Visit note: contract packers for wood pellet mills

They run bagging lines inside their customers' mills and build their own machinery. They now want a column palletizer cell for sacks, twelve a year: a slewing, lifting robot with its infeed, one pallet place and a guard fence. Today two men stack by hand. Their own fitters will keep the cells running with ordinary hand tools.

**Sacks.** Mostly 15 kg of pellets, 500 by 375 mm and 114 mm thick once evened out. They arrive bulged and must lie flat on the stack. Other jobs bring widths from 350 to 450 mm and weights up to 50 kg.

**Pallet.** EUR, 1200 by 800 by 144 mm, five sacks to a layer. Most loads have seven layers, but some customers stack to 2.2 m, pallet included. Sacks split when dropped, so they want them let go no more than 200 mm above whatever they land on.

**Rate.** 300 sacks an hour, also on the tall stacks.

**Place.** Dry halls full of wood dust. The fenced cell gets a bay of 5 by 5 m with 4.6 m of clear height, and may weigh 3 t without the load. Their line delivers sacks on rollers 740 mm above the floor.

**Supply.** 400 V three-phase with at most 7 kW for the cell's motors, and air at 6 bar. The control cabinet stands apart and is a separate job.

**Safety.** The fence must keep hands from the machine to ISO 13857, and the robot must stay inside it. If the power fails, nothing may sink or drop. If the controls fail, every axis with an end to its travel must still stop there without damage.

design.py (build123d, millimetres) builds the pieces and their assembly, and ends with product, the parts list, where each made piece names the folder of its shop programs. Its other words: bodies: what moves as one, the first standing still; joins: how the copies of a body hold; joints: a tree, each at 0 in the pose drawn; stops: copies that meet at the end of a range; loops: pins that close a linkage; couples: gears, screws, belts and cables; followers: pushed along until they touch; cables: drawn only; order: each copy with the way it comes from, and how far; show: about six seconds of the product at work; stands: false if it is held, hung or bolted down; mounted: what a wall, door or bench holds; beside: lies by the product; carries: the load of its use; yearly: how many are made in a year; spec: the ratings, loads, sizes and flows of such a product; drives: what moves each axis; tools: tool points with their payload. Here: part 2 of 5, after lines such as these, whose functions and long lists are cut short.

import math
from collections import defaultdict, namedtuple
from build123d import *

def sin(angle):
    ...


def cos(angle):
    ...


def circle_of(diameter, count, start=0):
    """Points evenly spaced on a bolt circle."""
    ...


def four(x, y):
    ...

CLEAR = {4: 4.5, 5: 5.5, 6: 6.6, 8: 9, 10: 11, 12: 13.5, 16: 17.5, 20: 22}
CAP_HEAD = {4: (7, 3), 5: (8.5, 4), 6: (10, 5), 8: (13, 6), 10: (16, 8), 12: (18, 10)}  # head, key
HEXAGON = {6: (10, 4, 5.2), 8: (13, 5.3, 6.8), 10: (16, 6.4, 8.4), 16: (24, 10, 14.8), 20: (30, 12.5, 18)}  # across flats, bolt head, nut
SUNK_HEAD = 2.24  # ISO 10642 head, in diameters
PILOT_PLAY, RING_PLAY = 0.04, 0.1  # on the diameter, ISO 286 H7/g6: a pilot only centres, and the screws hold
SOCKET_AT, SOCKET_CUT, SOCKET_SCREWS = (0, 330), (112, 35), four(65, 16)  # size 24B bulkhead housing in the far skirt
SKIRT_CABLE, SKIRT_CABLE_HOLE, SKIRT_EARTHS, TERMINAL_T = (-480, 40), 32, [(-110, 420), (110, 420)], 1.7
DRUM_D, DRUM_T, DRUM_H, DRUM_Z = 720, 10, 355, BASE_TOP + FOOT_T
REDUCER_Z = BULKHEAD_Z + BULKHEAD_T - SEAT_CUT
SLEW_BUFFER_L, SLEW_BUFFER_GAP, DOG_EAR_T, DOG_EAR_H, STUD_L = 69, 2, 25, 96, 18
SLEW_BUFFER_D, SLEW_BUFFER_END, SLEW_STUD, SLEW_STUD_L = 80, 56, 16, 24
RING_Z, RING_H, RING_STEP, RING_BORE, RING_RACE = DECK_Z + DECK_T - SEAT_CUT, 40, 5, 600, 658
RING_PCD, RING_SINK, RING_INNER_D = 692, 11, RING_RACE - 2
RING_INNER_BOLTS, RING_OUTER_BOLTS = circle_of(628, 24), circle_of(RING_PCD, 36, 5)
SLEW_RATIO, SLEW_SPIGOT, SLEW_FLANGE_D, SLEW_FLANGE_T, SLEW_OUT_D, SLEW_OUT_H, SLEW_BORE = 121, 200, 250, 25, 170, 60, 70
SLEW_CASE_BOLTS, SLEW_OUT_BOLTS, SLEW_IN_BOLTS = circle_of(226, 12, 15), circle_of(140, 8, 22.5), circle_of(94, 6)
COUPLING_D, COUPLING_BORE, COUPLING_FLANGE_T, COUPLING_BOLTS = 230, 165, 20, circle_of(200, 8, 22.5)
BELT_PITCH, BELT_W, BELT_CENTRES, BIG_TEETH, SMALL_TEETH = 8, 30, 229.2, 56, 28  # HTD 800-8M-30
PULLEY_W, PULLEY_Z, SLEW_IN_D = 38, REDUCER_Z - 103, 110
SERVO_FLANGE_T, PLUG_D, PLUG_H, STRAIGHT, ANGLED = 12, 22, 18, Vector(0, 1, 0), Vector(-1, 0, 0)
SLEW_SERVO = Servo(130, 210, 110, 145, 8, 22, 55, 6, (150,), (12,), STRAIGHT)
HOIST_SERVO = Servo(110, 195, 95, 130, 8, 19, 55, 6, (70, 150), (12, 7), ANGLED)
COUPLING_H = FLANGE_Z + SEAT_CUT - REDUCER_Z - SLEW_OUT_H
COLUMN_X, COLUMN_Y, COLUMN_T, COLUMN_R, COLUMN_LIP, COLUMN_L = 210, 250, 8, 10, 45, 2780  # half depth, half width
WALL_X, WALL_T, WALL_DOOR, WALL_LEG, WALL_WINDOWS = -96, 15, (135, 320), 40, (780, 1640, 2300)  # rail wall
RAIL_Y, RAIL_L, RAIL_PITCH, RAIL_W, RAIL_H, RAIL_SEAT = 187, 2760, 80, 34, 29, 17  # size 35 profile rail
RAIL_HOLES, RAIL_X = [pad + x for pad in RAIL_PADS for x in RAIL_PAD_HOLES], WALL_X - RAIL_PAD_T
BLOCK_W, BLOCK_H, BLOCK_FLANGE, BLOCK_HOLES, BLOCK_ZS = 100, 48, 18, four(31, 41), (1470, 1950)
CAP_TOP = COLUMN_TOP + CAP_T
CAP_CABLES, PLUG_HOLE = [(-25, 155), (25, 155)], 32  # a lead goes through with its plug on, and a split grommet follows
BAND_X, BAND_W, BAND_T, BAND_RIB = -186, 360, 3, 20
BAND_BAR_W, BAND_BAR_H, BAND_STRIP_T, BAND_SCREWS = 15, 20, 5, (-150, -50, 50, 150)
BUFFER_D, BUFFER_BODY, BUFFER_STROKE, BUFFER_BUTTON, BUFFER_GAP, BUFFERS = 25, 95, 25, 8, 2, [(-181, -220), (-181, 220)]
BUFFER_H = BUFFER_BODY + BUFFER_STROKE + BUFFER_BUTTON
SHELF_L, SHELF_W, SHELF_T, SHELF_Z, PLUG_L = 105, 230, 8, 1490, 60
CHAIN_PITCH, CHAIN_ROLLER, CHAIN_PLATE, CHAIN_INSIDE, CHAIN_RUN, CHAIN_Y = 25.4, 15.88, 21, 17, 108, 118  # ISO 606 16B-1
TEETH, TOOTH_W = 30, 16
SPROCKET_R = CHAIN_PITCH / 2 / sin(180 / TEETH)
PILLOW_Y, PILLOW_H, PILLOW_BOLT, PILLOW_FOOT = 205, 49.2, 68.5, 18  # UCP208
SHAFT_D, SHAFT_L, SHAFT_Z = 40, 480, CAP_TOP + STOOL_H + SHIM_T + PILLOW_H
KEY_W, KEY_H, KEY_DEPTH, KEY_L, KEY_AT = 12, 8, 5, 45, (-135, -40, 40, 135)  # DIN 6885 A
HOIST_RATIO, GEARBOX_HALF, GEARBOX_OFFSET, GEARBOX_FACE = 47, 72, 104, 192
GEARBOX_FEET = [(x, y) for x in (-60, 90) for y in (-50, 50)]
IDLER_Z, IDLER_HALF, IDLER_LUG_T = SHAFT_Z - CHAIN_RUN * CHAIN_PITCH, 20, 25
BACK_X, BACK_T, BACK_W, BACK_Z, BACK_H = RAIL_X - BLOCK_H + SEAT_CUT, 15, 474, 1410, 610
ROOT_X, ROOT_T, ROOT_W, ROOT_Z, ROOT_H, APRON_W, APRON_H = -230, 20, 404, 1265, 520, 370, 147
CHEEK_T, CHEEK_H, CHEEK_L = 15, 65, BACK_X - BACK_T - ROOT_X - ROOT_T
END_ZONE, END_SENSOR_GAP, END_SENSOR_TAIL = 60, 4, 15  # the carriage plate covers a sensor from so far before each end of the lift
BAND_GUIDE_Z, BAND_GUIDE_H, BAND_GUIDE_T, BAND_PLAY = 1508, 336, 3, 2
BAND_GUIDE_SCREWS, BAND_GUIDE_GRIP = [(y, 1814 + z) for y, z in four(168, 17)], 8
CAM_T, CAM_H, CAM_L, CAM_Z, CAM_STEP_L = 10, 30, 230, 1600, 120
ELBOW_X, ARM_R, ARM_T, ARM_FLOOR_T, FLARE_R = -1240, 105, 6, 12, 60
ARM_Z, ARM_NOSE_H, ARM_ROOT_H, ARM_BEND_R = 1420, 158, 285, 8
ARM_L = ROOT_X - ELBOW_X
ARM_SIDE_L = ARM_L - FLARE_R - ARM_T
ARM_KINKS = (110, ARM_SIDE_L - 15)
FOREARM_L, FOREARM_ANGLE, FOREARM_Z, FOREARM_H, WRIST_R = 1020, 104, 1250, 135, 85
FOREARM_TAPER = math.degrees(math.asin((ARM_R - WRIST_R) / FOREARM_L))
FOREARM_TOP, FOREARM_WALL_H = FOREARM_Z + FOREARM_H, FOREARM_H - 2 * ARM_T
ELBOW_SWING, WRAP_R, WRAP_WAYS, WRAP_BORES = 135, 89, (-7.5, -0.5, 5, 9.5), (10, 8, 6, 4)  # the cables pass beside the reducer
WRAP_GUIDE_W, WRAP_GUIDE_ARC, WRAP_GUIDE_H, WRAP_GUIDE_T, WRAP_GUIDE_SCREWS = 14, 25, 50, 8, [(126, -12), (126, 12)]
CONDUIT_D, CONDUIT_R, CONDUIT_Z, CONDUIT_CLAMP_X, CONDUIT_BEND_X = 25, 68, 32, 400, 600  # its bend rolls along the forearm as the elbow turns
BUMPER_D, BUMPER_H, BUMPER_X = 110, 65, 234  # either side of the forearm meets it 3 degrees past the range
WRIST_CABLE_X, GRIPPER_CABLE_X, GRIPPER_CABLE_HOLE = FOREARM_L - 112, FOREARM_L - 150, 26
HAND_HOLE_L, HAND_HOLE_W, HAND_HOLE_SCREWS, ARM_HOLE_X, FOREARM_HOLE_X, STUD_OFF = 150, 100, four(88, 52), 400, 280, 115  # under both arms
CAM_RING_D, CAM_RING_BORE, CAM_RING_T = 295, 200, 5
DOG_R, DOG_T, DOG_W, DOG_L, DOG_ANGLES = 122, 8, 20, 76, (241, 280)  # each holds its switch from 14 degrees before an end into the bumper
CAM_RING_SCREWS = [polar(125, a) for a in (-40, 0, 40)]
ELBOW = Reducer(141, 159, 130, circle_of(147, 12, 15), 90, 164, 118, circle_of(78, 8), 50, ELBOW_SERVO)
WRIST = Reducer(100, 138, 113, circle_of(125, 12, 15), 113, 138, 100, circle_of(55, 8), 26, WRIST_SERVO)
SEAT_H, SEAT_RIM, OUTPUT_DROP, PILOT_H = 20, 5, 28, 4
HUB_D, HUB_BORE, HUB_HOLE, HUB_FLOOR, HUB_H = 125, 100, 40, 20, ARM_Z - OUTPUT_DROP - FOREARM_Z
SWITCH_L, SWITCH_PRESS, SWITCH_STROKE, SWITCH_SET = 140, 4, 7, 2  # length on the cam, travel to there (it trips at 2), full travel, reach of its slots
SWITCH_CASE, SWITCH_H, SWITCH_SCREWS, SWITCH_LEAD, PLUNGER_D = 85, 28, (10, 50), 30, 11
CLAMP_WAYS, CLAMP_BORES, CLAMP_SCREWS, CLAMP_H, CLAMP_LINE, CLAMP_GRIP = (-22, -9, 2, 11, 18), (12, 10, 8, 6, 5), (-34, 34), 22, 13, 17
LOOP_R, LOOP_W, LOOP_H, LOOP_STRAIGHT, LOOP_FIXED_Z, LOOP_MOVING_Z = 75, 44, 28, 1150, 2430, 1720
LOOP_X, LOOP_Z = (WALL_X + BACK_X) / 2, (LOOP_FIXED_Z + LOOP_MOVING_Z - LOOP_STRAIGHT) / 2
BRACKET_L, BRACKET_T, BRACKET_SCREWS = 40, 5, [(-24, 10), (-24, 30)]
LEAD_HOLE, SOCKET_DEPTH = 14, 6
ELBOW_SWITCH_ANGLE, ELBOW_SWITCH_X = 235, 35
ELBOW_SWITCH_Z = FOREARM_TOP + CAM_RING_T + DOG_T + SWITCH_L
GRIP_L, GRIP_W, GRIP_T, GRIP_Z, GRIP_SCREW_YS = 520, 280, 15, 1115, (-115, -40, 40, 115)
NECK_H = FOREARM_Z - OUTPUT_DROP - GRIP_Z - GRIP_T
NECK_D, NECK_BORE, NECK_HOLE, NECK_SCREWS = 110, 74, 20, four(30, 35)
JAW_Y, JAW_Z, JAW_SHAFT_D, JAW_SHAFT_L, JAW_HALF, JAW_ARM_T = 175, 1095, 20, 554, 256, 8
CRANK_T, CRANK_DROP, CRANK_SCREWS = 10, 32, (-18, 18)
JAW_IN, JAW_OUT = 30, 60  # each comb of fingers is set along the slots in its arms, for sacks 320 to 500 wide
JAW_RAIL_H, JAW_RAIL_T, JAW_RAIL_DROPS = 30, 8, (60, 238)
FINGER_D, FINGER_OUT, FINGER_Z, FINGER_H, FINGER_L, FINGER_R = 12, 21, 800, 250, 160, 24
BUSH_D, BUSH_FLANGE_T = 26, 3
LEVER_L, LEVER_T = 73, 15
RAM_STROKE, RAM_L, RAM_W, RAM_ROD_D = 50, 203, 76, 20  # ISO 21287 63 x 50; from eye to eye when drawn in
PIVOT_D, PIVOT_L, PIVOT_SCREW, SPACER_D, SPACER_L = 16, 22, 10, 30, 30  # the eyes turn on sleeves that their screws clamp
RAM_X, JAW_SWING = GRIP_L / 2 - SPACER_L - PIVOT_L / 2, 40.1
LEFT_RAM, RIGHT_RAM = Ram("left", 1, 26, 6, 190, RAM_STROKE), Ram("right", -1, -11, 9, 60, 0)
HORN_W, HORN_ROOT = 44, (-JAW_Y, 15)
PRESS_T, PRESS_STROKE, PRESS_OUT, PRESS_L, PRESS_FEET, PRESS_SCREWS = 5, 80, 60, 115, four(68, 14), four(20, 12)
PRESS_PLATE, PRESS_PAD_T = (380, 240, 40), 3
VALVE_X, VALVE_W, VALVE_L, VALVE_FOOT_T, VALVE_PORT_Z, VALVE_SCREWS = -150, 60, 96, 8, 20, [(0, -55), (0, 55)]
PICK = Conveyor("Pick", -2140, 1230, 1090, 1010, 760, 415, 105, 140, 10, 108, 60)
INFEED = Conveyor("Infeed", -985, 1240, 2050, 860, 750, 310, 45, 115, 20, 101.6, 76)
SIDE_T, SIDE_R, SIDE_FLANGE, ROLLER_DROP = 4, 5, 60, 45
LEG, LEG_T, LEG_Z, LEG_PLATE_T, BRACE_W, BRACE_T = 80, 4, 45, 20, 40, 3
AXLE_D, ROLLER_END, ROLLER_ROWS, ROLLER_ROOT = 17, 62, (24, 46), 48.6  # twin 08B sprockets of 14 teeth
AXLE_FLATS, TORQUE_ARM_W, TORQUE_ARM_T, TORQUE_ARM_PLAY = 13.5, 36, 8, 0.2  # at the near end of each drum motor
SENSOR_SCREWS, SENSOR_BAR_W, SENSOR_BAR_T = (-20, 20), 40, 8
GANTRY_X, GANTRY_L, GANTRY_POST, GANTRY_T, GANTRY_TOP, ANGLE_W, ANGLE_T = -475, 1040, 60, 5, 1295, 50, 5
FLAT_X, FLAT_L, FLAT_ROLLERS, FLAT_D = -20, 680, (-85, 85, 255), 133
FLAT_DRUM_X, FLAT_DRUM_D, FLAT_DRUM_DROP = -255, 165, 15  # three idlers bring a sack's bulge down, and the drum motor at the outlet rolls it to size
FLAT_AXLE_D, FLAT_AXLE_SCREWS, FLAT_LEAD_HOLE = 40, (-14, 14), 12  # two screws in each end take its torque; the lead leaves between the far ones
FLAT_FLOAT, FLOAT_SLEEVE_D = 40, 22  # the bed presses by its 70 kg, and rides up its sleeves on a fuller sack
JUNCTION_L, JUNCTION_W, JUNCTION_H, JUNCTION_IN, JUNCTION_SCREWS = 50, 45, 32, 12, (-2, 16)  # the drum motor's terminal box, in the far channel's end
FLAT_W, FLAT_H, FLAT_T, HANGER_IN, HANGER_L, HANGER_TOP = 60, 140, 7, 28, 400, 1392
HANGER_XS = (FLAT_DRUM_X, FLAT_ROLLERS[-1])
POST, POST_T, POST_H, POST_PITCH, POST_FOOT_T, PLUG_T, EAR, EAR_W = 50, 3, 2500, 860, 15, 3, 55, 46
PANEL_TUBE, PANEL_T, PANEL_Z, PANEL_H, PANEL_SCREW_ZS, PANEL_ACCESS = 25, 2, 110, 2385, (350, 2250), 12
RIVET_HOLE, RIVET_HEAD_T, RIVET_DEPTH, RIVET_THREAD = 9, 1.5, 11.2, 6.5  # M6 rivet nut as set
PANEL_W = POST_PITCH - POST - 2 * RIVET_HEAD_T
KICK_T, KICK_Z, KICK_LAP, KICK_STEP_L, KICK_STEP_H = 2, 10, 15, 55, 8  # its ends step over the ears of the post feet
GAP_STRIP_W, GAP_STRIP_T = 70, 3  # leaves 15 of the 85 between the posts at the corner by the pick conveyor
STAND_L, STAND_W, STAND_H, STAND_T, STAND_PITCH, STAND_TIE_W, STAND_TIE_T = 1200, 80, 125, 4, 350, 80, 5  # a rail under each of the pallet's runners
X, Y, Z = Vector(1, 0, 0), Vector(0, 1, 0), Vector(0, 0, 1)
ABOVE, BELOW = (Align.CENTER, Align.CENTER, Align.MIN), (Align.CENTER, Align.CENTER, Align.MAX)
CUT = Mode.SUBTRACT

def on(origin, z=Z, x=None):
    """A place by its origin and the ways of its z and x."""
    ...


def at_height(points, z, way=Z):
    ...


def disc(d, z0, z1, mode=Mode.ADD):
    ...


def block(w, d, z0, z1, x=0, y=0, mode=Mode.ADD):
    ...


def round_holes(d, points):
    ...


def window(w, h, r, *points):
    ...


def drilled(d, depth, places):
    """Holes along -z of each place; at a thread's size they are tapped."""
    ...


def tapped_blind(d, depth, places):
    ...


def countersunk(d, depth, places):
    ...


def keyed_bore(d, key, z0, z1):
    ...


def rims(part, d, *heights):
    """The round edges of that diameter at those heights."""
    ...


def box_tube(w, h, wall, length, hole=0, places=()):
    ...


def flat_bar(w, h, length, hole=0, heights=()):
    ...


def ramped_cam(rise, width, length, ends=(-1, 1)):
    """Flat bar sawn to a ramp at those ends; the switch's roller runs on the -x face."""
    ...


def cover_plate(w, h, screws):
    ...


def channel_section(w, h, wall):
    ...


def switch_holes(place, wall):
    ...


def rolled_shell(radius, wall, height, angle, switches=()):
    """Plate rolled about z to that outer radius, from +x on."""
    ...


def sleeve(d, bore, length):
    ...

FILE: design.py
def make_band_guide():
    """A flat sleeve on the carriage: the cover band slides inside it and the cables lie round its outside"""
    gap, width, plate = BAND_T + 2 * BAND_PLAY, BAND_W + 2 * BAND_PLAY, BACK_X - BACK_T - BAND_X + BAND_T / 2
    bosses = [on((plate, y, z - BAND_GUIDE_Z), X) for y, z in BAND_GUIDE_SCREWS]
    with BuildPart() as p:
        with BuildSketch():
            RectangleRounded(gap + 2 * BAND_GUIDE_T, width + 2 * BAND_GUIDE_T, BAND_PLAY + BAND_GUIDE_T)
        extrude(amount=BAND_GUIDE_H)
        with Locations(*bosses):
            Cylinder(8, plate, align=BELOW)
        with BuildSketch():
            RectangleRounded(gap, width, BAND_PLAY)
        extrude(amount=BAND_GUIDE_H, mode=CUT)
        chamfer([edge for end in p.faces().filter_by(Axis.Z) for edge in end.inner_wires()[0].edges()], 1.5)
        drilled(CLEAR[5], BAND_GUIDE_GRIP, bosses)
        drilled(10, 2 * plate, [boss * Pos(0, 0, -BAND_GUIDE_GRIP) for boss in bosses])
    return p.part


def make_carriage_cheek():
    return flat_bar(CHEEK_L, CHEEK_T, CHEEK_H)


def make_root_plate():
    with BuildPart() as p:
        with BuildSketch():
            RectangleRounded(APRON_W, 2 * APRON_H, 4, align=(Align.CENTER, Align.MIN))
            with Locations((0, APRON_H)):
                RectangleRounded(ROOT_W, ROOT_H - APRON_H, 3, align=(Align.CENTER, Align.MIN))
            window(130, 200, 20, (0, 300))
        extrude(amount=ROOT_T)
    return p.part


def make_lift_cam():
    return ramped_cam(CAM_T, CAM_H, CAM_L)


def make_lift_cam_step():
    return ramped_cam(CAM_T, CAM_H, CAM_STEP_L)


def arm_plan():
    """The upper arm from above, about the elbow: round nose, straight sides, flared root."""
    with BuildSketch() as s:
        Circle(ARM_R)
        Rectangle(ARM_L, 2 * ARM_R, align=(Align.MIN, Align.CENTER))
        with Locations((ARM_SIDE_L, 0)):
            Rectangle(FLARE_R + ARM_T, 2 * (ARM_R + FLARE_R), align=(Align.MIN, Align.CENTER))
        round_holes(2 * FLARE_R, [(ARM_SIDE_L, side * (ARM_R + FLARE_R)) for side in (-1, 1)])
    return s.sketch


NOSE_WALL_H, ROOT_WALL_H = ARM_NOSE_H - ARM_FLOOR_T - ARM_T, ARM_ROOT_H - ARM_FLOOR_T - ARM_T
ARM_ROOF_LINE = [(-ARM_R, NOSE_WALL_H), (ARM_KINKS[0], NOSE_WALL_H), (ARM_KINKS[1], ROOT_WALL_H), (ARM_L, ROOT_WALL_H)]
WRAP_HOLES = [polar(WRAP_R, a) for a in WRAP_WAYS]
ELBOW_SWITCH_H = ELBOW_SWITCH_Z - ARM_Z - ARM_FLOOR_T
NOSE_SWITCH = Rot(Z=ELBOW_SWITCH_ANGLE - 90) * on((ARM_R, 0, ELBOW_SWITCH_H), X, -Z)
SIDE_SWITCH = on((ELBOW_SWITCH_X, ELBOW_SWITCH_H, ARM_T), Z, -Y)


def hand_hole(middle):
    """With the holes for its cover and for the earth stud beside it."""
    window(HAND_HOLE_L, HAND_HOLE_W, 30, (middle, 0))
    round_holes(6, [(middle + x, y) for x, y in HAND_HOLE_SCREWS] + [(middle + STUD_OFF, 0)])


def make_arm_cover():
    return cover_plate(HAND_HOLE_L + 50, HAND_HOLE_W + 30, HAND_HOLE_SCREWS)


def make_arm_floor():
    with BuildPart() as p:
        with BuildSketch():
            add(arm_plan())
            Circle((ELBOW.flange + SEAT_RIM) / 2 + 0.15, mode=CUT)
            window(50, 70, 8, (WRAP_R - 2, 0))
            hand_hole(ARM_HOLE_X)
            round_holes(5, WRAP_GUIDE_SCREWS)
            round_holes(20.5, [(BUMPER_X, 0)])
        extrude(amount=ARM_FLOOR_T)
    return p.part


def make_elbow_guide():
    """Grips the forearm's lines under the upper arm and takes them through the slot in the forearm's roof, clear of its edges"""
    with BuildPart() as p:
        with BuildSketch(Plane.XZ.rotated((0, 0, -WRAP_GUIDE_ARC / 2))):
            with Locations((WRAP_R - WRAP_GUIDE_W / 2, 0)):
                Rectangle(WRAP_GUIDE_W, WRAP_GUIDE_H, align=(Align.MIN, Align.MAX))
                Rectangle(54, WRAP_GUIDE_T, align=(Align.MIN, Align.MAX))
        revolve(axis=Axis.Z, revolution_arc=WRAP_GUIDE_ARC)
        for angle, d in zip(WRAP_WAYS, WRAP_BORES):
            with PolarLocations(WRAP_R, 1, angle):
                disc(d, -WRAP_GUIDE_H, 0, CUT)
                block(WRAP_GUIDE_W, 0.75 * d, -WRAP_GUIDE_H, 0, x=-WRAP_GUIDE_W / 2, mode=CUT)  # the line is pressed in from the side
        drilled(CLEAR[5], WRAP_GUIDE_T, at_height(WRAP_GUIDE_SCREWS, 0))
    return p.part


def make_arm_roof():
    slope = math.atan2(ROOT_WALL_H - NOSE_WALL_H, ARM_KINKS[1] - ARM_KINKS[0])
    upper = [(x - ARM_T * math.tan(slope / 2) * (x in ARM_KINKS), z + ARM_T) for x, z in ARM_ROOF_LINE]
    corners = [(ARM_ROOF_LINE[1], ARM_BEND_R + ARM_T), (upper[1], ARM_BEND_R), (ARM_ROOF_LINE[2], ARM_BEND_R), (upper[2], ARM_BEND_R + ARM_T)]
    with BuildPart() as p:
        with BuildSketch(Plane.XZ) as side:
            Polygon(*ARM_ROOF_LINE, *upper[::-1], align=None)
            for corner, radius in corners:
                fillet(side.vertices().sort_by_distance(corner)[0], radius)
        extrude(amount=ARM_R + FLARE_R, both=True)
        extrude(arm_plan(), ARM_ROOT_H, mode=Mode.INTERSECT)
        disc(ELBOW.top + 4, 0, ARM_ROOT_H, CUT)
    return p.part


def make_arm_side():
    with BuildPart() as p:
        with BuildSketch():
            Polygon((0, 0), (ARM_SIDE_L, 0), (ARM_SIDE_L, ROOT_WALL_H), ARM_ROOF_LINE[2], ARM_ROOF_LINE[1], (0, NOSE_WALL_H), align=None)
        extrude(amount=ARM_T)
    return p.part


def make_arm_switch_side():
    with BuildPart() as p:
        add(make_arm_side())
        switch_holes(SIDE_SWITCH, ARM_T)
    return p.part


def make_arm_nose():
    return rolled_shell(ARM_R, ARM_T, NOSE_WALL_H, 180, [NOSE_SWITCH])


def make_arm_flare():
    return rolled_shell(FLARE_R + ARM_T, ARM_T, ROOT_WALL_H, 90)


def reducer_seat(r):
    with BuildPart() as p:
        add(sleeve(r.flange + SEAT_RIM, r.spigot, SEAT_H))
        chamfer(rims(p, r.flange + SEAT_RIM, 0) + rims(p, r.spigot, SEAT_H), 1)
        drilled(CLEAR[6], SEAT_H, at_height(r.bolts, SEAT_H))
    return p.part


def make_elbow_seat():
    return reducer_seat(ELBOW)


def make_wrist_seat():
    return reducer_seat(WRIST)


def flanged_cup(d, bore, height, hole, r):
    """Its floor is screwed to a reducer's output from inside, and its spigot centres it."""
    with BuildPart() as p:
        disc(d, 0, height)
        disc(r.pilot - PILOT_PLAY, height, height + PILOT_H)
        disc(bore, 0, height - HUB_FLOOR, CUT)
        disc(hole, 0, height + PILOT_H, CUT)
        chamfer(rims(p, d, 0, height) + rims(p, bore, 0) + rims(p, r.pilot - PILOT_PLAY, height + PILOT_H), 1)
        drilled(CLEAR[10], HUB_FLOOR, at_height(r.taps, height))
    return p.part


def make_forearm_hub():
    return flanged_cup(HUB_D, HUB_BORE, HUB_H, HUB_HOLE, ELBOW)


def forearm_plan():
    dx, dy = sin(FOREARM_TAPER), cos(FOREARM_TAPER)
    with BuildSketch() as s:
        with BuildLine():
            heel = ThreePointArc((ARM_R * dx, ARM_R * dy), (-ARM_R, 0), (ARM_R * dx, -ARM_R * dy))
            nose = ThreePointArc((FOREARM_L + WRIST_R * dx, -WRIST_R * dy), (FOREARM_L + WRIST_R, 0), (FOREARM_L + WRIST_R * dx, WRIST_R * dy))
            Line(heel @ 1, nose @ 0)
            Line(nose @ 1, heel @ 0)
        make_face()
    return s.sketch


def make_forearm_floor():
    with BuildPart() as p:
        with BuildSketch():
            add(forearm_plan())
            Circle(HUB_D / 2 + 0.15, mode=CUT)
            round_holes(WRIST.flange + SEAT_RIM + 0.3, [(FOREARM_L, 0)])
            round_holes(GRIPPER_CABLE_HOLE, [(GRIPPER_CABLE_X, 0)])
            hand_hole(FOREARM_HOLE_X)
            round_holes(CLEAR[6], [(CONDUIT_CLAMP_X, CONDUIT_R)])
        extrude(amount=ARM_T)
    return p.part


def make_forearm_roof():
    with BuildPart() as p:
        with BuildSketch():
            add(forearm_plan())
            Circle(ARM_R - ARM_T, mode=CUT)  # the elbow guide sweeps round the hub in this slot
            Circle(HUB_D / 2 + 8)
            Rectangle(ARM_R, 50, align=(Align.MIN, Align.CENTER))
            Circle(HUB_D / 2 + 0.15, mode=CUT)
            round_holes(WRIST.top + 3, [(FOREARM_L, 0)])
            round_holes(PLUG_HOLE, [(WRIST_CABLE_X, 0)])
            round_holes(5, CAM_RING_SCREWS)
        extrude(amount=ARM_T)
    return p.part


def make_forearm_side():
    with BuildPart() as p:
        Box(FOREARM_L * cos(FOREARM_TAPER), FOREARM_WALL_H, ARM_T, align=Align.MIN)
    return p.part


def make_forearm_heel():
    return rolled_shell(ARM_R, ARM_T, FOREARM_WALL_H, 180 + 2 * FOREARM_TAPER)


def make_forearm_nose():
    return rolled_shell(WRIST_R, ARM_T, FOREARM_WALL_H, 180 - 2 * FOREARM_TAPER)


def make_cam_ring():
    with BuildPart() as p:
        add(sleeve(CAM_RING_D, CAM_RING_BORE, CAM_RING_T))
        countersunk(5, CAM_RING_T, at_height(CAM_RING_SCREWS, CAM_RING_T))
    return p.part


def make_cam_dog():
    return ramped_cam(DOG_T, DOG_W, DOG_L)


# ================================================================ gripper
def make_gripper_neck():
    with BuildPart() as p:
        add(flanged_cup(NECK_D, NECK_BORE, NECK_H, NECK_HOLE, WRIST))
        tapped_blind(8, 22, at_height(NECK_SCREWS, 0, -Z))
    return p.part


def make_gripper_deck():
    with BuildPart() as p:
        with BuildSketch():
            Rectangle(GRIP_L, GRIP_W)
            window(60, 60, 12, *four(80, 85))
            window(70, 180, 12, (175, 0))
            window(2 * LEVER_T, 36, 8, (PIVOT_L / 2 + LEVER_T / 2 - RAM_X, -GRIP_W / 2))  # the right jaw's lever swings into it
            round_holes(CLEAR[8], NECK_SCREWS)
            round_holes(6, PRESS_FEET)
            round_holes(5, [(VALVE_X + x, y) for x, y in VALVE_SCREWS])
        extrude(amount=GRIP_T)
        tapped_blind(8, 20, [on((end * GRIP_L / 2, y, GRIP_T / 2), X * end) for end in (-1, 1) for y in GRIP_SCREW_YS])
    return p.part


def ram_length(ram):
    return RAM_L + ram.extension + ram.out


def lever_eye(ram):
    return ram.side * JAW_Y + LEVER_L * sin(ram.lean), JAW_Z + LEVER_L * cos(ram.lean)


def rear_eye(ram):
    y, z = lever_eye(ram)
    return y - ram_length(ram) * cos(ram.slant), z + ram_length(ram) * sin(ram.slant)


def end_plate(ram):
    """Carries both jaw shafts (at y = 0) and, on its horn, one cylinder."""
    root, tip = Vector(HORN_ROOT), Vector(rear_eye(ram)) - Y * JAW_Z
    with BuildPart() as p:
        with BuildSketch():
            with Locations((0, 6)):
                RectangleRounded(2 * JAW_Y + 60, 72, 25)
            SlotCenterPoint((root + tip) / 2, tip, HORN_W)
            round_holes(BUSH_D, [(-JAW_Y, 0), (JAW_Y, 0)])
            round_holes(PIVOT_SCREW, [tip])
            round_holes(CLEAR[8], [(y, GRIP_Z + GRIP_T / 2 - JAW_Z) for y in GRIP_SCREW_YS])
        extrude(amount=GRIP_T)
    return p.part


def make_gripper_end():
    return end_plate(LEFT_RAM)


def make_gripper_horn():
    return end_plate(RIGHT_RAM)


def make_jaw_shaft():
    """Bright h9 bar; its journals are masked in plating."""
    with BuildPart() as p:
        disc(JAW_SHAFT_D, 0, JAW_SHAFT_L)
        chamfer(p.edges().filter_by(GeomType.CIRCLE), 1)
    return p.part


def make_jaw_crank():
    """Welded to the shaft on its face only, since its back runs beside a bush; two screws clamp a jaw arm below the weld"""
    with BuildPart() as p:
        with BuildSketch():
            Circle(22)
            with Locations((0, 6 - CRANK_DROP)):
                RectangleRounded(62, 36, 10)
            Circle(JAW_SHAFT_D / 2 + 0.15, mode=CUT)
            round_holes(8, [(y, -CRANK_DROP) for y in CRANK_SCREWS])
        extrude(amount=CRANK_T)
    return p.part


def make_jaw_arm():
    """About the jaw's shaft; its slotted head reaches in under the shaft."""
    edge = FINGER_OUT + FINGER_D / 2 + JAW_RAIL_T
    tip = -JAW_RAIL_DROPS[1] - JAW_RAIL_H / 2
    inner, outer = CRANK_SCREWS[0] - JAW_OUT, CRANK_SCREWS[1] + JAW_IN
    with BuildPart() as p:
        with BuildSketch():
            Polygon((edge, 12 - CRANK_DROP), (edge, tip), (edge + 22, tip), (edge + 32, -CRANK_DROP), (edge + 22, 12 - CRANK_DROP), align=None)
            with Locations(((inner + outer) / 2, -CRANK_DROP)):
                SlotCenterToCenter(outer - inner, 24)
                SlotCenterToCenter(outer - inner, 8.4, mode=CUT)
        extrude(amount=JAW_ARM_T)
    return p.part


def make_jaw_rail():
    return flat_bar(JAW_RAIL_T, JAW_RAIL_H, 2 * JAW_HALF)


def make_finger():
    with BuildPart() as p:
        with BuildLine(Plane.XZ):
            FilletPolyline((0, FINGER_H), (0, 0), (FINGER_L, 0), radius=FINGER_R)
        with BuildSketch(Plane.XY.offset(FINGER_H)):
            Circle(FINGER_D / 2)
        sweep()
        chamfer(p.faces().filter_by(GeomType.PLANE).edges(), 1)
    return p.part


def make_jaw_rod():
    with BuildPart() as p:
        disc(FINGER_D, 0, JAW_RAIL_DROPS[1] - JAW_RAIL_DROPS[0] + JAW_RAIL_H)
    return p.part


def make_jaw_lever():
    with BuildPart() as p:
        with BuildSketch():
            with Locations((0, LEVER_L / 2 - 4)):
                RectangleRounded(40, LEVER_L + 40, 15)
            Circle(JAW_SHAFT_D / 2 + 0.15, mode=CUT)
            round_holes(PIVOT_SCREW, [(0, LEVER_L)])
        extrude(amount=LEVER_T)
    return p.part


def make_press_plate():
    with BuildPart() as p:
        with BuildSketch():
            RectangleRounded(*PRESS_PLATE)
        extrude(amount=PRESS_T)
        countersunk(5, PRESS_T, at_height(PRESS_SCREWS, PRESS_T))
    return p.part


def make_press_pad():
    """Rubber facing that keeps the sack from sliding out endwise in a quick stop"""
    with BuildPart() as p:
        with BuildSketch():
            RectangleRounded(*PRESS_PLATE)
            round_holes(13, PRESS_SCREWS)
        extrude(amount=PRESS_PAD_T)
    return p.part


# ================================================================ conveyors and flattener
def roller_stations(c):
    return [(k - (c.rollers - 1) / 2) * c.pitch for k in range(c.rollers)]


def conveyor_side(c):
    """A folded channel: the web's outside at x = 0, its top at y = 0."""
    with BuildPart() as p:
        with BuildSketch():
            RectangleRounded(3 * SIDE_FLANGE, c.depth, SIDE_R + SIDE_T, align=(Align.MIN, Align.MAX))
            with Locations((SIDE_T, -SIDE_T)):
                RectangleRounded(2 * SIDE_FLANGE, c.depth - 2 * SIDE_T, SIDE_R, align=(Align.MIN, Align.MAX), mode=CUT)
            Rectangle(SIDE_FLANGE, c.depth, align=(Align.MIN, Align.MAX), mode=Mode.INTERSECT)
        extrude(amount=c.length / 2, both=True)
        drilled(CLEAR[8], SIDE_T, [on((0, -ROLLER_DROP, z), -X) for z in roller_stations(c)])
    return p.part


def conveyor_leg(c):
    return box_tube(LEG, LEG, LEG_T, c.top - c.depth - LEG_Z - LEG_PLATE_T)


def conveyor_brace(c):
    return box_tube(BRACE_W, LEG, BRACE_T, c.length - 2 * c.leg_in - LEG)


def make_pick_side():
    return conveyor_side(PICK)


def make_infeed_side():
    return conveyor_side(INFEED)


def make_pick_leg():
    return conveyor_leg(PICK)


def make_infeed_leg():
    return conveyor_leg(INFEED)


def make_pick_brace():
    return conveyor_brace(PICK)


def make_infeed_brace():
    return conveyor_brace(INFEED)


def make_pick_tie():
    return box_tube(BRACE_W, LEG, BRACE_T, PICK.width - 2 * LEG)


def make_sensor_bar():
    return flat_bar(SENSOR_BAR_T, SENSOR_BAR_W, PICK.width - 40, 5, SENSOR_SCREWS)


def make_infeed_tie():
    return box_tube(BRACE_W, LEG, BRACE_T, INFEED.width - 2 * LEG)


def make_leg_plate():
    with BuildPart() as p:
        with BuildSketch():
            RectangleRounded(LEG, LEG, 1.5 * LEG_T)
            round_holes(16, [(0, 0)])
        extrude(amount=LEG_PLATE_T)
    return p.part


def make_torque_arm():
    """Sits on the flats of a drum motor's axle, between their shoulders and the side frame, and forks over the next roller's axle"""
    bore, length = AXLE_D + TORQUE_ARM_PLAY, PICK.pitch + TORQUE_ARM_W
    with BuildSketch() as eye:
        Circle(bore / 2)
        Rectangle(bore, AXLE_FLATS + TORQUE_ARM_PLAY, mode=Mode.INTERSECT)
    with BuildPart() as p:
        with BuildSketch():
            with Locations((-PICK.pitch / 2, 0)):
                RectangleRounded(length, TORQUE_ARM_W, 5)
            add(eye.sketch, mode=CUT)
            SlotCenterPoint((-length, 0), (2 - INFEED.pitch, 0), bore, mode=CUT)
            with Locations((TORQUE_ARM_W / 2 - length, 0)):  # lead-in
                RegularPolygon(bore / 2 + 2, 4, mode=CUT)
        extrude(amount=TORQUE_ARM_T)
    return p.part


def make_gantry_post():
    with BuildPart() as p:
        extrude(channel_section(GANTRY_POST, GANTRY_POST, GANTRY_T), GANTRY_TOP - INFEED.top)
    return p.part


def angle_bar(length, holes=()):
    with BuildPart() as p:
        with BuildSketch():
            Rectangle(ANGLE_W, ANGLE_T, align=Align.MIN)
            Rectangle(ANGLE_T, ANGLE_W, align=Align.MIN)
        extrude(amount=length)
        if holes:
            drilled(CLEAR[16], ANGLE_T, holes)
    return p.part


def make_gantry_front_rail():
    return angle_bar(GANTRY_L, [on((HANGER_IN, 0, FLAT_X + x - GANTRY_X), -Y) for x in HANGER_XS])


def make_gantry_back_rail():
    return angle_bar(GANTRY_L, [on((HANGER_IN, 0, GANTRY_X + GANTRY_L - FLAT_X - x), -Y) for x in HANGER_XS])


def make_gantry_end_rail():
    return angle_bar(INFEED.width - 2 * ANGLE_W)


def bed_channel(way):
    """The web's outside is at x = 0; way: 1 if its z runs along the cell's x, -1 if against it."""
    with BuildPart() as p:
        extrude(channel_section(FLAT_W, FLAT_H, FLAT_T), FLAT_L / 2, both=True)
        drilled(CLEAR[8], FLAT_T, [on((0, 0, way * x), -X) for x in FLAT_ROLLERS])
        drilled(CLEAR[8], FLAT_T, [on((0, y - FLAT_DRUM_DROP, way * FLAT_DRUM_X), -X) for y in FLAT_AXLE_SCREWS])
        drilled(FLOAT_SLEEVE_D + 1, FLAT_T, [on((FLAT_W - HANGER_IN, FLAT_H / 2, way * x), Y) for x in HANGER_XS])
    return p.part


def make_flattener_channel():
    return bed_channel(-1)


JUNCTION = on(((FLAT_W + FLAT_T) / 2, FLAT_T - FLAT_H / 2, JUNCTION_IN - FLAT_L / 2), Y, Z)


def make_flattener_far_channel():
    with BuildPart() as p:
        add(bed_channel(1))
        drilled(FLAT_LEAD_HOLE, FLAT_T, [on((0, -FLAT_DRUM_DROP, FLAT_DRUM_X), -X)])
        drilled(CLEAR[5], FLAT_T, [JUNCTION * Pos(x, 0) for x in JUNCTION_SCREWS])
    return p.part


# ================================================================ fence
POST_NUTS = [on((side * POST / 2, 0, z - POST_FOOT_T), X * side) for side in (-1, 1) for z in PANEL_SCREW_ZS]


def make_fence_post():
    return box_tube(POST, POST, POST_T, POST_H - POST_FOOT_T - PLUG_T, RIVET_HOLE, POST_NUTS)


def fence_foot(ears):
    with BuildPart() as p:
        with BuildSketch():
            RectangleRounded(POST + 10, POST + 10, 5)
            for angle in ears:
                with PolarLocations(EAR / 2, 1, angle):
                    SlotCenterToCenter(EAR, EAR_W)
            round_holes(12, [(EAR * cos(a), EAR * sin(a)) for a in ears])
        extrude(amount=POST_FOOT_T)
    return p.part


def make_post_foot():
    return fence_foot((0, 90, 180, 270))


def make_corner_foot():
    return fence_foot((0, 90))


def make_panel_upright():
    """The screws' heads pass through the inner wall and clamp the outer one to the post."""
    with BuildPart() as p:
        add(box_tube(PANEL_TUBE, PANEL_TUBE, PANEL_T, PANEL_H))
        for side, d in ((1, CLEAR[6]), (-1, PANEL_ACCESS)):
            drilled(d, PANEL_T, [on((side * PANEL_TUBE / 2, 0, z - PANEL_Z), X * side) for z in PANEL_SCREW_ZS])
    return p.part


def make_panel_rail():
    return box_tube(PANEL_TUBE, PANEL_TUBE, PANEL_T, PANEL_W - 2 * PANEL_TUBE)


def make_kick_plate():
    """Closes the gap under a panel."""
    with BuildPart() as p:
        block(PANEL_W, KICK_T, 0, PANEL_Z + KICK_LAP - KICK_Z)
        for side in (-1, 1):
            block(KICK_STEP_L, KICK_T, 0, KICK_STEP_H, x=side * (PANEL_W - KICK_STEP_L) / 2, mode=CUT)
    return p.part


def make_stand_rail():
    return box_tube(STAND_W, STAND_H - STAND_TIE_T, STAND_T, STAND_L)


def make_stand_tie():
    """Lies on the floor under the three rails, with holes for anchors between them."""
    return flat_bar(STAND_TIE_T, STAND_TIE_W, 2 * STAND_PITCH + STAND_W, 12, [-STAND_PITCH / 2, STAND_PITCH / 2])


def make_gap_strip():
    return flat_bar(GAP_STRIP_T, GAP_STRIP_W, POST_H - POST_FOOT_T - PLUG_T)


# ================================================================ bought: fasteners
def hexagon(flats, z0, z1, mode=Mode.ADD):
    with BuildSketch(Plane.XY.offset(z0)) as s:
        RegularPolygon(flats / 2, 6, major_radius=False)
    extrude(s.sketch, z1 - z0, mode=mode)


def make_cap_screw(d, length):
    head, key = CAP_HEAD[d]
    with BuildPart() as p:
        disc(d, -length, 0)
        disc(head, 0, d)
        hexagon(key, 0.45 * d, d, CUT)
    return p.part


def make_sunk_screw(d, length):
    with BuildPart() as p:
        disc(d, -length, 0)
        Cone(d / 2, SUNK_HEAD * d / 2, (SUNK_HEAD - 1) * d / 2, align=BELOW)
        hexagon(CAP_HEAD[d][1] - 1, -0.4 * d, 0, CUT)
    return p.part


def make_bolt(d, length):
    with BuildPart() as p:
        disc(d, -length, 0)
        hexagon(HEXAGON[d][0], 0, HEXAGON[d][1])
    return p.part


def make_nut(d):
    with BuildPart() as p:
        hexagon(HEXAGON[d][0], 0, HEXAGON[d][2])
        disc(d, 0, HEXAGON[d][2], CUT)
    return p.part


def make_set_screw(d, length):
    with BuildPart() as p:
        disc(d, -length, 0)
        hexagon(d / 2, -d / 2, 0, CUT)
    return p.part


def make_rod(d, length):
    with BuildPart() as p:
        disc(d, -length, 0)
    return p.part

def make_rivet_nut():
    with BuildPart() as p:
        disc(13, 0, RIVET_HEAD_T)
        disc(RIVET_HOLE, -RIVET_DEPTH, 0)
        disc(6, -RIVET_DEPTH, 0, CUT)
        disc(7.2, RIVET_THREAD - RIVET_DEPTH, RIVET_HEAD_T, CUT)
    return p.part


def make_key():
    with BuildPart() as p:
        with BuildSketch():
            SlotOverall(KEY_L, KEY_W)
        extrude(amount=KEY_H)
    return p.part


# ================================================================ bought: motors, gearing and bearings
def servo_socket(s, k):
    return on(Vector(0, (s.flange + PLUG_H) / 2, -s.plugs[k]) + s.entry * 3, s.entry)


def make_servo(s):
    """Flange face at z = 0, shaft up, sockets toward +y; brake and encoder are under the rear cap."""
    rear, cap = -s.length + s.flange / 5, 0.75 * s.flange
    relief = s.flange - s.pcd * cos(45) + CAP_HEAD[s.screw][0] + 8
    with BuildPart() as p:
        with BuildSketch():
            Rectangle(s.flange, s.flange)
            Circle(s.pcd / 2 + s.screw + 1.4, mode=Mode.INTERSECT)
            round_holes(CLEAR[s.screw], circle_of(s.pcd, 4, 45))
        extrude(amount=-SERVO_FLANGE_T)
        with BuildSketch(Plane.XY.offset(rear)):
            Rectangle(s.flange, s.flange)
            window(relief, relief, 10, *four(s.flange / 2, s.flange / 2))
            with PolarLocations(s.flange / 2, 4):  # cooling grooves
                with GridLocations(0, 0.36 * s.flange, 1, 2):
                    Rectangle(5, s.flange / 25, mode=CUT)
        extrude(amount=-rear - SERVO_FLANGE_T)
        disc(cap, -s.length, rear)
        chamfer(rims(p, cap, -s.length), 4)
        disc(s.pilot, 0, 3)
        with Locations(*[on((0, s.flange / 2, -z), Y) for z in s.plugs]):
            Cylinder(PLUG_D / 2, PLUG_H, align=ABOVE)
        for k, d in enumerate(s.cables):
            with Locations(servo_socket(s, k)):
                disc(d, 0, PLUG_D, CUT)
        disc(s.shaft + 0.1, -40, 3, CUT)
        disc(s.flange / 2 + 1, -0.6 * s.length - 0.1, -19.9, CUT)
    return p.part


def make_servo_rotor(s):
    with BuildPart() as p:
        disc(s.flange / 2, -0.6 * s.length, -20)
        disc(s.shaft, -20, s.shaft_l)
        chamfer(rims(p, s.shaft, s.shaft_l), 1)
        block(s.key, s.key, 12, s.shaft_l - 3, x=s.shaft / 2 - s.key / 6 - 0.1)
    return p.part


def make_reducer_case(r):
    """z = 0 is the face that sits on the seat; the output points down."""
    with BuildPart() as p:
        disc(r.spigot - PILOT_PLAY, -SEAT_H - 10, 0)
        disc(r.flange, 0, 20)
        disc(r.spigot, 20, r.height - 15)
        disc(r.top, r.height - 15, r.height)
        disc(r.output + 0.1, -SEAT_H - 10, 25.1, CUT)
        disc(40.1, 25, r.height, CUT)
        disc(60.2, 25, 33.1, CUT)
        disc(r.servo.pilot + 0.04, r.height - 4, r.height, CUT)
        drilled(6, 18, at_height(r.bolts, 0, -Z))
        drilled(r.servo.screw, 15, at_height(circle_of(r.servo.pcd, 4, 45), r.height))
    return p.part


def make_reducer_output(r):
    face = -SEAT_H - OUTPUT_DROP
    with BuildPart() as p:
        disc(r.output, face, 25)
        disc(r.pilot, face, face + PILOT_H + 1, CUT)
        drilled(10, 20, at_height(r.taps, face, -Z))
    return p.part


def make_reducer_input(r):
    with BuildPart() as p:
        disc(40, 25.2, r.height - 6)
        disc(60, 25.2, 33)
        keyed_bore(r.servo.shaft, r.servo.key, r.height - r.servo.shaft_l - 1, r.height)
    return p.part


SLEW_INPUT_FACE = PULLEY_Z + PULLEY_W - REDUCER_Z


def make_slew_case():
    with BuildPart() as p:
        disc(SLEW_SPIGOT - PILOT_PLAY, -45, 50)
        disc(SLEW_FLANGE_D, 0, SLEW_FLANGE_T)
        disc(SLEW_OUT_D + 0.1, -30.1, 50, CUT)
        disc(110.1, -45, 0, CUT)
        drilled(CLEAR[10], SLEW_FLANGE_T, at_height(SLEW_CASE_BOLTS, SLEW_FLANGE_T))
    return p.part


def make_slew_output():
    with BuildPart() as p:
        disc(SLEW_OUT_D, -30, SLEW_OUT_H)
        disc(SLEW_BORE + 6, -110, 0)  # tube that keeps the cables off the input
        disc(SLEW_BORE, -110, SLEW_OUT_H, CUT)
        drilled(12, 24, at_height(SLEW_OUT_BOLTS, SLEW_OUT_H))
    return p.part


def make_slew_input():
    with BuildPart() as p:
        disc(SLEW_IN_D, SLEW_INPUT_FACE, -30.2)
        disc(SLEW_BORE + 7, SLEW_INPUT_FACE, 0, CUT)
        drilled(6, 16, at_height(SLEW_IN_BOLTS, SLEW_INPUT_FACE, -Z))
    return p.part


def make_slew_coupling():
    """Two disc packs with a tube between them pass only torque, so the slewing ring alone guides the column."""
    with BuildPart() as p:
        disc(COUPLING_BORE + 12, 0, COUPLING_H)
        disc(COUPLING_D, -PILOT_H, COUPLING_FLANGE_T)
        disc(COUPLING_D - PILOT_PLAY, COUPLING_H - COUPLING_FLANGE_T, COUPLING_H)
        with Locations(Pos(0, 0, COUPLING_FLANGE_T), on((0, 0, COUPLING_H - COUPLING_FLANGE_T), -Z)):
            disc(COUPLING_D - 4, 3, 7)
            disc(COUPLING_D, 10, 20)
        disc(SLEW_OUT_D + PILOT_PLAY, -PILOT_H, 0, CUT)
        chamfer(rims(p, SLEW_OUT_D + PILOT_PLAY, -PILOT_H), 1)
        disc(SLEW_BORE + 10, 0, COUPLING_H, CUT)
        disc(COUPLING_BORE, COUPLING_FLANGE_T, COUPLING_H, CUT)
        drilled(CLEAR[12], COUPLING_FLANGE_T, at_height(SLEW_OUT_BOLTS, COUPLING_FLANGE_T))
        drilled(12, COUPLING_FLANGE_T, at_height(COUPLING_BOLTS, COUPLING_H))
    return p.part


def pulley_d(teeth):
    return teeth * BELT_PITCH / math.pi - 1.4


def make_big_pulley():
    with BuildPart() as p:
        add(sleeve(pulley_d(BIG_TEETH), SLEW_BORE + 10, PULLEY_W))
        disc(SLEW_IN_D + 10, PULLEY_W, PULLEY_W + PILOT_H)  # collar that centres it on the reducer's input
        disc(SLEW_IN_D + PILOT_PLAY, PULLEY_W, PULLEY_W + PILOT_H, CUT)
        chamfer(rims(p, SLEW_IN_D + PILOT_PLAY, PULLEY_W + PILOT_H), 1)
        drilled(CLEAR[6], PULLEY_W, at_height(SLEW_IN_BOLTS, PULLEY_W))
    return p.part


def make_small_pulley():
    d = pulley_d(SMALL_TEETH)
    with BuildPart() as p:
        disc(d, 0, PULLEY_W)
        disc(d + 10, 0, 2)
        disc(d + 10, PULLEY_W - 2, PULLEY_W)
        keyed_bore(SLEW_SERVO.shaft, SLEW_SERVO.key, 0, PULLEY_W)
        drilled(6, d / 2, [on((0, d / 2, PULLEY_W / 2), Y)])
    return p.part


def belt_loop(r1, r2, centres, thick, width):
    lean = math.degrees(math.asin((r1 - r2) / centres))
    with BuildPart() as p:
        with BuildSketch():
            for a, b, mode in ((r1 + thick, r2 + thick, Mode.ADD), (r1, r2, CUT)):
                with BuildLine():
                    near = CenterArc((0, 0), a, 90 - lean, 180 + 2 * lean)
                    far = CenterArc((centres, 0), b, lean - 90, 180 - 2 * lean)
                    Line(near @ 1, far @ 0)
                    Line(far @ 1, near @ 0)
                make_face(mode=mode)
        extrude(amount=width / 2, both=True)
    return p.part


def make_slew_belt():
    return belt_loop(pulley_d(BIG_TEETH) / 2 + 0.05, pulley_d(SMALL_TEETH) / 2 + 0.05, BELT_CENTRES, 2.2, BELT_W)


def make_ring_inner():
    with BuildPart() as p:
        disc(RING_INNER_D - RING_PLAY, 0, RING_H)
        disc(RING_RACE + 8, 15, 30)  # the row of balls
        disc(RING_BORE, 0, RING_H, CUT)
        with Locations(*at_height(RING_INNER_BOLTS, RING_H)):
            CounterBoreHole(CLEAR[10] / 2, 9, RING_SINK, RING_H)
    return p.part


def make_ring_outer():
    with BuildPart() as p:
        disc(DRUM_D, RING_STEP, RING_H + RING_STEP)
        disc(RING_RACE, 0, RING_H + RING_STEP, CUT)
        disc(RING_RACE + 8.2, 14.95, 30.05, CUT)
        drilled(10, 30, at_height(RING_OUTER_BOLTS, RING_H + RING_STEP))
    return p.part


def rail_section(play=0.0):
    with BuildSketch(Plane.YZ) as s:
        Rectangle(RAIL_W + 2 * play, RAIL_H + play, align=(Align.CENTER, Align.MIN))
        with Locations((-RAIL_W / 2 - play, 15), (RAIL_W / 2 + play, 15)):
            Rectangle(6.4, 6.4, rotation=45, mode=CUT)
    return s.sketch


def make_lift_rail():
    with BuildPart() as p:
        extrude(rail_section(), RAIL_L / 2, both=True)
        with Locations(*[(x, 0, RAIL_H) for x in RAIL_HOLES]):
            CounterBoreHole(CLEAR[8] / 2, 7, RAIL_H - RAIL_SEAT, RAIL_H)
    return p.part


def make_lift_block():
    with BuildPart() as p:
        block(112.4, 66, 7.5, BLOCK_H - 1)
        block(80, BLOCK_W, BLOCK_H - BLOCK_FLANGE, BLOCK_H)
        extrude(rail_section(0.05), 60, both=True, mode=CUT)
        drilled(CLEAR[8], BLOCK_FLANGE, at_height(BLOCK_HOLES, BLOCK_H))
    return p.part


GEARBOX_INPUT = on((GEARBOX_FACE, 0, GEARBOX_OFFSET), -X, -Y)  # the motor's place on the gearbox
GEARBOX_TAPS = [GEARBOX_INPUT * p for p in at_height(circle_of(HOIST_SERVO.pcd, 4, 45), 0, -Z)]
ACROSS = on((0, 0, 0), Y, Z)  # z along the hoist shaft, keys up


def make_gearbox_case():
    """Origin on the output's axis, which lies along y."""
    foot = CAP_TOP - SHAFT_Z
    with BuildPart() as p:
        with BuildSketch(Plane.XZ) as side:
            Polygon((-118, foot), (125, foot), (125, 162), (50, 162), (20, 150), (-20, 162), (-70, 162), (-104, 140), (-118, 40), align=None)
            fillet(side.vertices().filter_by(lambda v: v.Y > 0), 15)
        extrude(amount=GEARBOX_HALF, both=True)
        with BuildSketch(Plane.XZ.offset(GEARBOX_HALF - 6), Plane.XZ.offset(-GEARBOX_HALF)):  # cast recesses round the bearing bosses
            with Locations((8, 10)):
                RectangleRounded(190, 230, 30)
            Circle(62, mode=CUT)
        extrude(amount=6, mode=CUT)
        for z in range(-100, 40, 25):  # cooling ribs
            block(8, 2 * GEARBOX_HALF - 30, z, z + 8, x=-118)
        for x, y in four(72, GEARBOX_HALF - 16):  # spare mounting pads
            block(32, 32, 145, 167, x=x + 20, y=y)
            drilled(12, 16, [Pos(x + 20, y, 167)])
        with Locations(GEARBOX_INPUT):
            disc(96, 14, 70)
            block(HOIST_SERVO.flange, HOIST_SERVO.flange, 0, 15)
            disc(HOIST_SERVO.pilot + 0.04, 0, 4, CUT)
            disc(40.1, 0, 240.1, CUT)
            disc(60.2, 69.9, 90.1, CUT)
        with Locations(ACROSS):
            disc(60.1, -GEARBOX_HALF, GEARBOX_HALF, CUT)
            disc(172, -15.1, 15.1, CUT)
        drilled(8, 15, GEARBOX_TAPS)
        drilled(12, 24, at_height(GEARBOX_FEET, foot, -Z))
    return p.part


def make_gearbox_output():
    with BuildPart() as p:
        with Locations(ACROSS):
            disc(60, -GEARBOX_HALF - 4, GEARBOX_HALF + 4)
            disc(167, -15, 15)
            keyed_bore(SHAFT_D, KEY_W, -80, 80)
    return p.part


def make_gearbox_input():
    with BuildPart() as p:
        with Locations(GEARBOX_INPUT):
            disc(40, 6, 240)
            disc(60, 70, 90)
            keyed_bore(HOIST_SERVO.shaft, HOIST_SERVO.key, 0, HOIST_SERVO.shaft_l + 1)
    return p.part


def sprocket_outline():
    seat = CHAIN_ROLLER / 2 + 0.1
    with BuildSketch() as gap:
        Circle(seat)
        Polygon((-seat * sin(25), -seat * cos(25)), (10, -13.5), (10, 13.5), (-seat * sin(25), seat * cos(25)), align=None)
    with BuildSketch() as s:
        Circle(SPROCKET_R + 5.5)
        with PolarLocations(SPROCKET_R, TEETH, 90):
            add(gap.sketch, mode=CUT)
    return s.sketch


def make_hoist_sprocket():
    with BuildPart() as p:
        extrude(sprocket_outline(), TOOTH_W / 2, both=True)
        disc(100, 0, 42)
        keyed_bore(SHAFT_D, KEY_W, -TOOTH_W, 42)
        drilled(10, 50, [on((0, 50, 27), Y)])
    return p.part


def make_idler_sprocket():
    with BuildPart() as p:
        extrude(sprocket_outline(), TOOTH_W / 2, both=True)
        disc(32.1, -TOOTH_W, TOOTH_W, CUT)
        disc(40.1, -4.05, 4.05, CUT)
    return p.part


def make_idler_bearing():
    with BuildPart() as p:
        disc(32, -IDLER_HALF, IDLER_HALF)
        disc(40, -4, 4)
        disc(20.2, -IDLER_HALF, IDLER_HALF, CUT)
    return p.part


def make_lift_chain():
    """A closed loop in the xy plane, round the hoist sprocket at the origin and the idler below it."""
    drop = CHAIN_RUN * CHAIN_PITCH
    half = [Vector(x, y) for x, y in circle_of(2 * SPROCKET_R, TEETH)[:TEETH // 2]] + [Vector(-SPROCKET_R, -k * CHAIN_PITCH) for k in range(CHAIN_RUN)]
    pins = half + [Vector(-v.X, -drop - v.Y) for v in half]
    links = [on((a + b) / 2, Z, b - a) for a, b in zip(pins, pins[1:] + pins[:1])]
    ends = [(-CHAIN_PITCH / 2, 0), (CHAIN_PITCH / 2, 0)]
    with BuildSketch() as plate:
        Rectangle(CHAIN_PITCH + CHAIN_PLATE, CHAIN_PLATE)
        chamfer(plate.vertices(), 6)
    with BuildPart() as inner:
        extrude(plate.sketch, 12.5, both=True)
        Box(60, 30, CHAIN_INSIDE, mode=CUT)
        with Locations(*ends):
            Cylinder(CHAIN_ROLLER / 2, CHAIN_INSIDE)
            Box(7.2, 7.2, 30, mode=CUT)
    with BuildPart() as outer:
        extrude(plate.sketch, 15.5, both=True)
        Box(60, 30, 25.2, mode=CUT)
        with Locations(*ends):
            Box(6, 6, 34)
    return Part(Compound([(outer if k % 2 else inner).part.solid().moved(place) for k, place in enumerate(links)]).wrapped)


def make_pillow_block():
    """UCP208 about its shaft, which lies along z; the foot is toward -x."""
    with BuildPart() as p:
        disc(98, -17.5, 17.5)
        block(PILLOW_FOOT, 184, -27, 27, x=PILLOW_FOOT / 2 - PILLOW_H)
        with BuildSketch():
            Polygon((-40, -52), (0, -47), (0, 47), (-40, 52), align=None)
        extrude(amount=13, both=True)
        disc(80, 12, 18, CUT)
        disc(80, -18, -12, CUT)
        disc(51.9, -30, 30, CUT)
        disc(62.1, -5.05, 5.05, CUT)
        drilled(17, PILLOW_FOOT, [on((-PILLOW_H, y, 0), -X) for y in (-PILLOW_BOLT, PILLOW_BOLT)])
        with Locations(on((48, 0, 0), X)):  # grease nipple
            Cylinder(4, 12, align=ABOVE)
    return p.part


def make_pillow_ring():
    with BuildPart() as p:
        disc(51.8, -19, 30.2)
        disc(62, -5, 5)
        disc(SHAFT_D, -20, 31, CUT)
        drilled(8, 26, [on((26, 0, 23), X)])
    return p.part


def make_buffer():
    with BuildPart() as p:
        disc(BUFFER_D, 0, BUFFER_BODY)
        chamfer(rims(p, BUFFER_D, BUFFER_BODY), 1)
        disc(12, -STUD_L, 0)
        disc(8.1, BUFFER_BODY - 2 * BUFFER_STROKE - 5, BUFFER_BODY, CUT)
    return p.part


def make_buffer_rod():
    with BuildPart() as p:
        disc(8, BUFFER_BODY - BUFFER_STROKE, BUFFER_H)
        disc(22, BUFFER_H - BUFFER_BUTTON, BUFFER_H)
    return p.part


def make_slew_buffer():
    with BuildPart() as p:
        with BuildSketch(Plane.XZ):
            with BuildLine():
                barrel = ThreePointArc((SLEW_BUFFER_END / 2, 0), (SLEW_BUFFER_D / 2, SLEW_BUFFER_L / 2), (SLEW_BUFFER_END / 2, SLEW_BUFFER_L))
                Polyline(barrel @ 1, (0, SLEW_BUFFER_L), (0, 0), barrel @ 0)
            make_face()
        revolve(axis=Axis.Z)
        disc(SLEW_STUD, -SLEW_STUD_L, 0)
    return p.part


def make_elbow_bumper():
    with BuildPart() as p:
        disc(BUMPER_D, 2, BUMPER_H)
        fillet(p.edges().filter_by(GeomType.CIRCLE), 4)
        disc(50, 0, 2)
        disc(20.5, 0, BUMPER_H, CUT)
    return p.part


def make_cover_band():
    """Ribbed rubber belting; it hangs through the carriage, behind the root plate."""
    with BuildPart() as p:
        block(COLUMN_L, BAND_W, 0, BAND_T)
        with Locations((0, 0, BAND_T)):
            with GridLocations(BAND_RIB, 0, COLUMN_L // BAND_RIB - 3, 1):
                Box(BAND_RIB / 3, BAND_W, 1, align=BELOW, mode=CUT)
        drilled(CLEAR[5], BAND_T, at_height([(end * (COLUMN_L - BAND_BAR_H) / 2, y) for end in (-1, 1) for y in BAND_SCREWS], BAND_T))
    return p.part


# ================================================================ bought: air, electrics, rollers, fence parts, load
SWITCH_HEAD = on((SWITCH_CASE, 0, SWITCH_H / 2), X, Y)


def make_limit_switch():
    with BuildPart() as p:
        Box(SWITCH_CASE, 30, SWITCH_H, align=(Align.MIN, Align.CENTER, Align.MIN))
        chamfer(p.edges().group_by(Axis.Z)[-1], 2)
        with Locations(SWITCH_HEAD):
            block(22, 22, 0, 22)
            disc(PLUNGER_D + 0.1, -SWITCH_STROKE, 22, CUT)
        with Locations((SWITCH_LEAD, 0)):  # a sleeve takes the leads through the wall behind
            disc(LEAD_HOLE - 2 * SWITCH_SET - 0.5, -14, 0)
            disc(5.2, -14, 0, CUT)
        with BuildSketch():
            with Locations(*[(x, 0) for x in SWITCH_SCREWS]):
                SlotCenterToCenter(2 * SWITCH_SET, CLEAR[5])
        extrude(amount=SWITCH_H, mode=CUT)
    return p.part


def make_switch_plunger():
    roller = SWITCH_L + SWITCH_PRESS - 8
    with BuildPart() as p:
        with Locations(SWITCH_HEAD):
            disc(PLUNGER_D, 0, roller - SWITCH_CASE)
        with Locations((roller, 0, SWITCH_H / 2)):
            Cylinder(8, 6)
    return p.part


END_SENSOR_L = WALL_X + WALL_T - BACK_X - END_SENSOR_GAP


def make_end_sensor():
    with BuildPart() as p:
        disc(18, -END_SENSOR_L, END_SENSOR_TAIL)
        hexagon(24, 0, 4)  # its lock nut
    return p.part


def make_coupling(thread):
    """A bulkhead coupling with a plug in each end."""
    with BuildPart() as p:
        disc(thread - 4, -PLUG_L, PLUG_L)
        chamfer(p.edges().filter_by(GeomType.CIRCLE), 2)
        disc(thread, -12, 0)
        hexagon(thread + 5, 0, 6)
    return p.part


def make_chain_bracket():
    """End link of the energy chain, on its foot."""
    with BuildPart() as p:
        block(LOOP_H, BRACKET_L, 0, WALL_X - LOOP_X + LOOP_W / 2, y=BRACKET_L / 2)
        block(20, BRACKET_L, 0, BRACKET_T, x=BRACKET_SCREWS[0][0], y=BRACKET_L / 2)
        with Locations((0, BRACKET_L / 2, WALL_X - LOOP_X)):
            Box(LOOP_H - 6, BRACKET_L, LOOP_W - 10, mode=CUT)
        drilled(CLEAR[5], BRACKET_T, at_height(BRACKET_SCREWS, BRACKET_T))
    return p.part


def make_conduit_clamp():
    with BuildPart() as p:
        block(24, 34, 0, CONDUIT_Z + 12)
        drilled(CONDUIT_D, 24, [on((12, 0, CONDUIT_Z - ARM_T), X)])
        disc(6, 0, 11, CUT)
    return p.part


def make_grommet(hole, bore, wall):
    with BuildPart() as p:
        disc(hole + 2, -2, wall + 2)
        chamfer(p.edges().filter_by(GeomType.CIRCLE), 1.2)
        disc(hole + 2, 0, wall, CUT)
        disc(hole, 0, wall)
        disc(bore, -2, wall + 2, CUT)
    return p.part


TERMINAL_BARREL = on((18, 0, 2.75), X)


def make_earth_terminal():
    with BuildPart() as p:
        disc(10, 0, TERMINAL_T)
        block(11, 5, 0, TERMINAL_T, x=5.5)
        with Locations(TERMINAL_BARREL):
            disc(5.4, -8, 0)
        drilled(4, SOCKET_DEPTH, [TERMINAL_BARREL])
        disc(6.4, 0, TERMINAL_T, CUT)
    return p.part


def make_cable_clamp():
    with BuildPart() as p:
        block(80, 30, 0, CLAMP_H)
        for x, d in zip(CLAMP_WAYS, CLAMP_BORES):
            drilled(d, 30, [on((x, 15, CLAMP_LINE), Y)])
        with Locations(*[(x, 0, CLAMP_H) for x in CLAMP_SCREWS]):
            CounterBoreHole(CLEAR[5] / 2, 4.5, CLAMP_H - CLAMP_GRIP, CLAMP_H)
    return p.part


def make_base_socket():
    with BuildPart() as p:
        block(140, 43, 0, 5)
        block(120, 43, 5, 29)
        block(*SOCKET_CUT, 20, 29, mode=CUT)
        drilled(CLEAR[4], 5, at_height(SOCKET_SCREWS, 5))
    return p.part


SENSOR_SOCKET = on((10, 0, 25), X)
VALVE_AIR, VALVE_SIGNAL = (on((x, -VALVE_L / 2, VALVE_PORT_Z), -Y) for x in (14, -14))
MOTOR_GLAND = on((0, -25, 7), -Y)
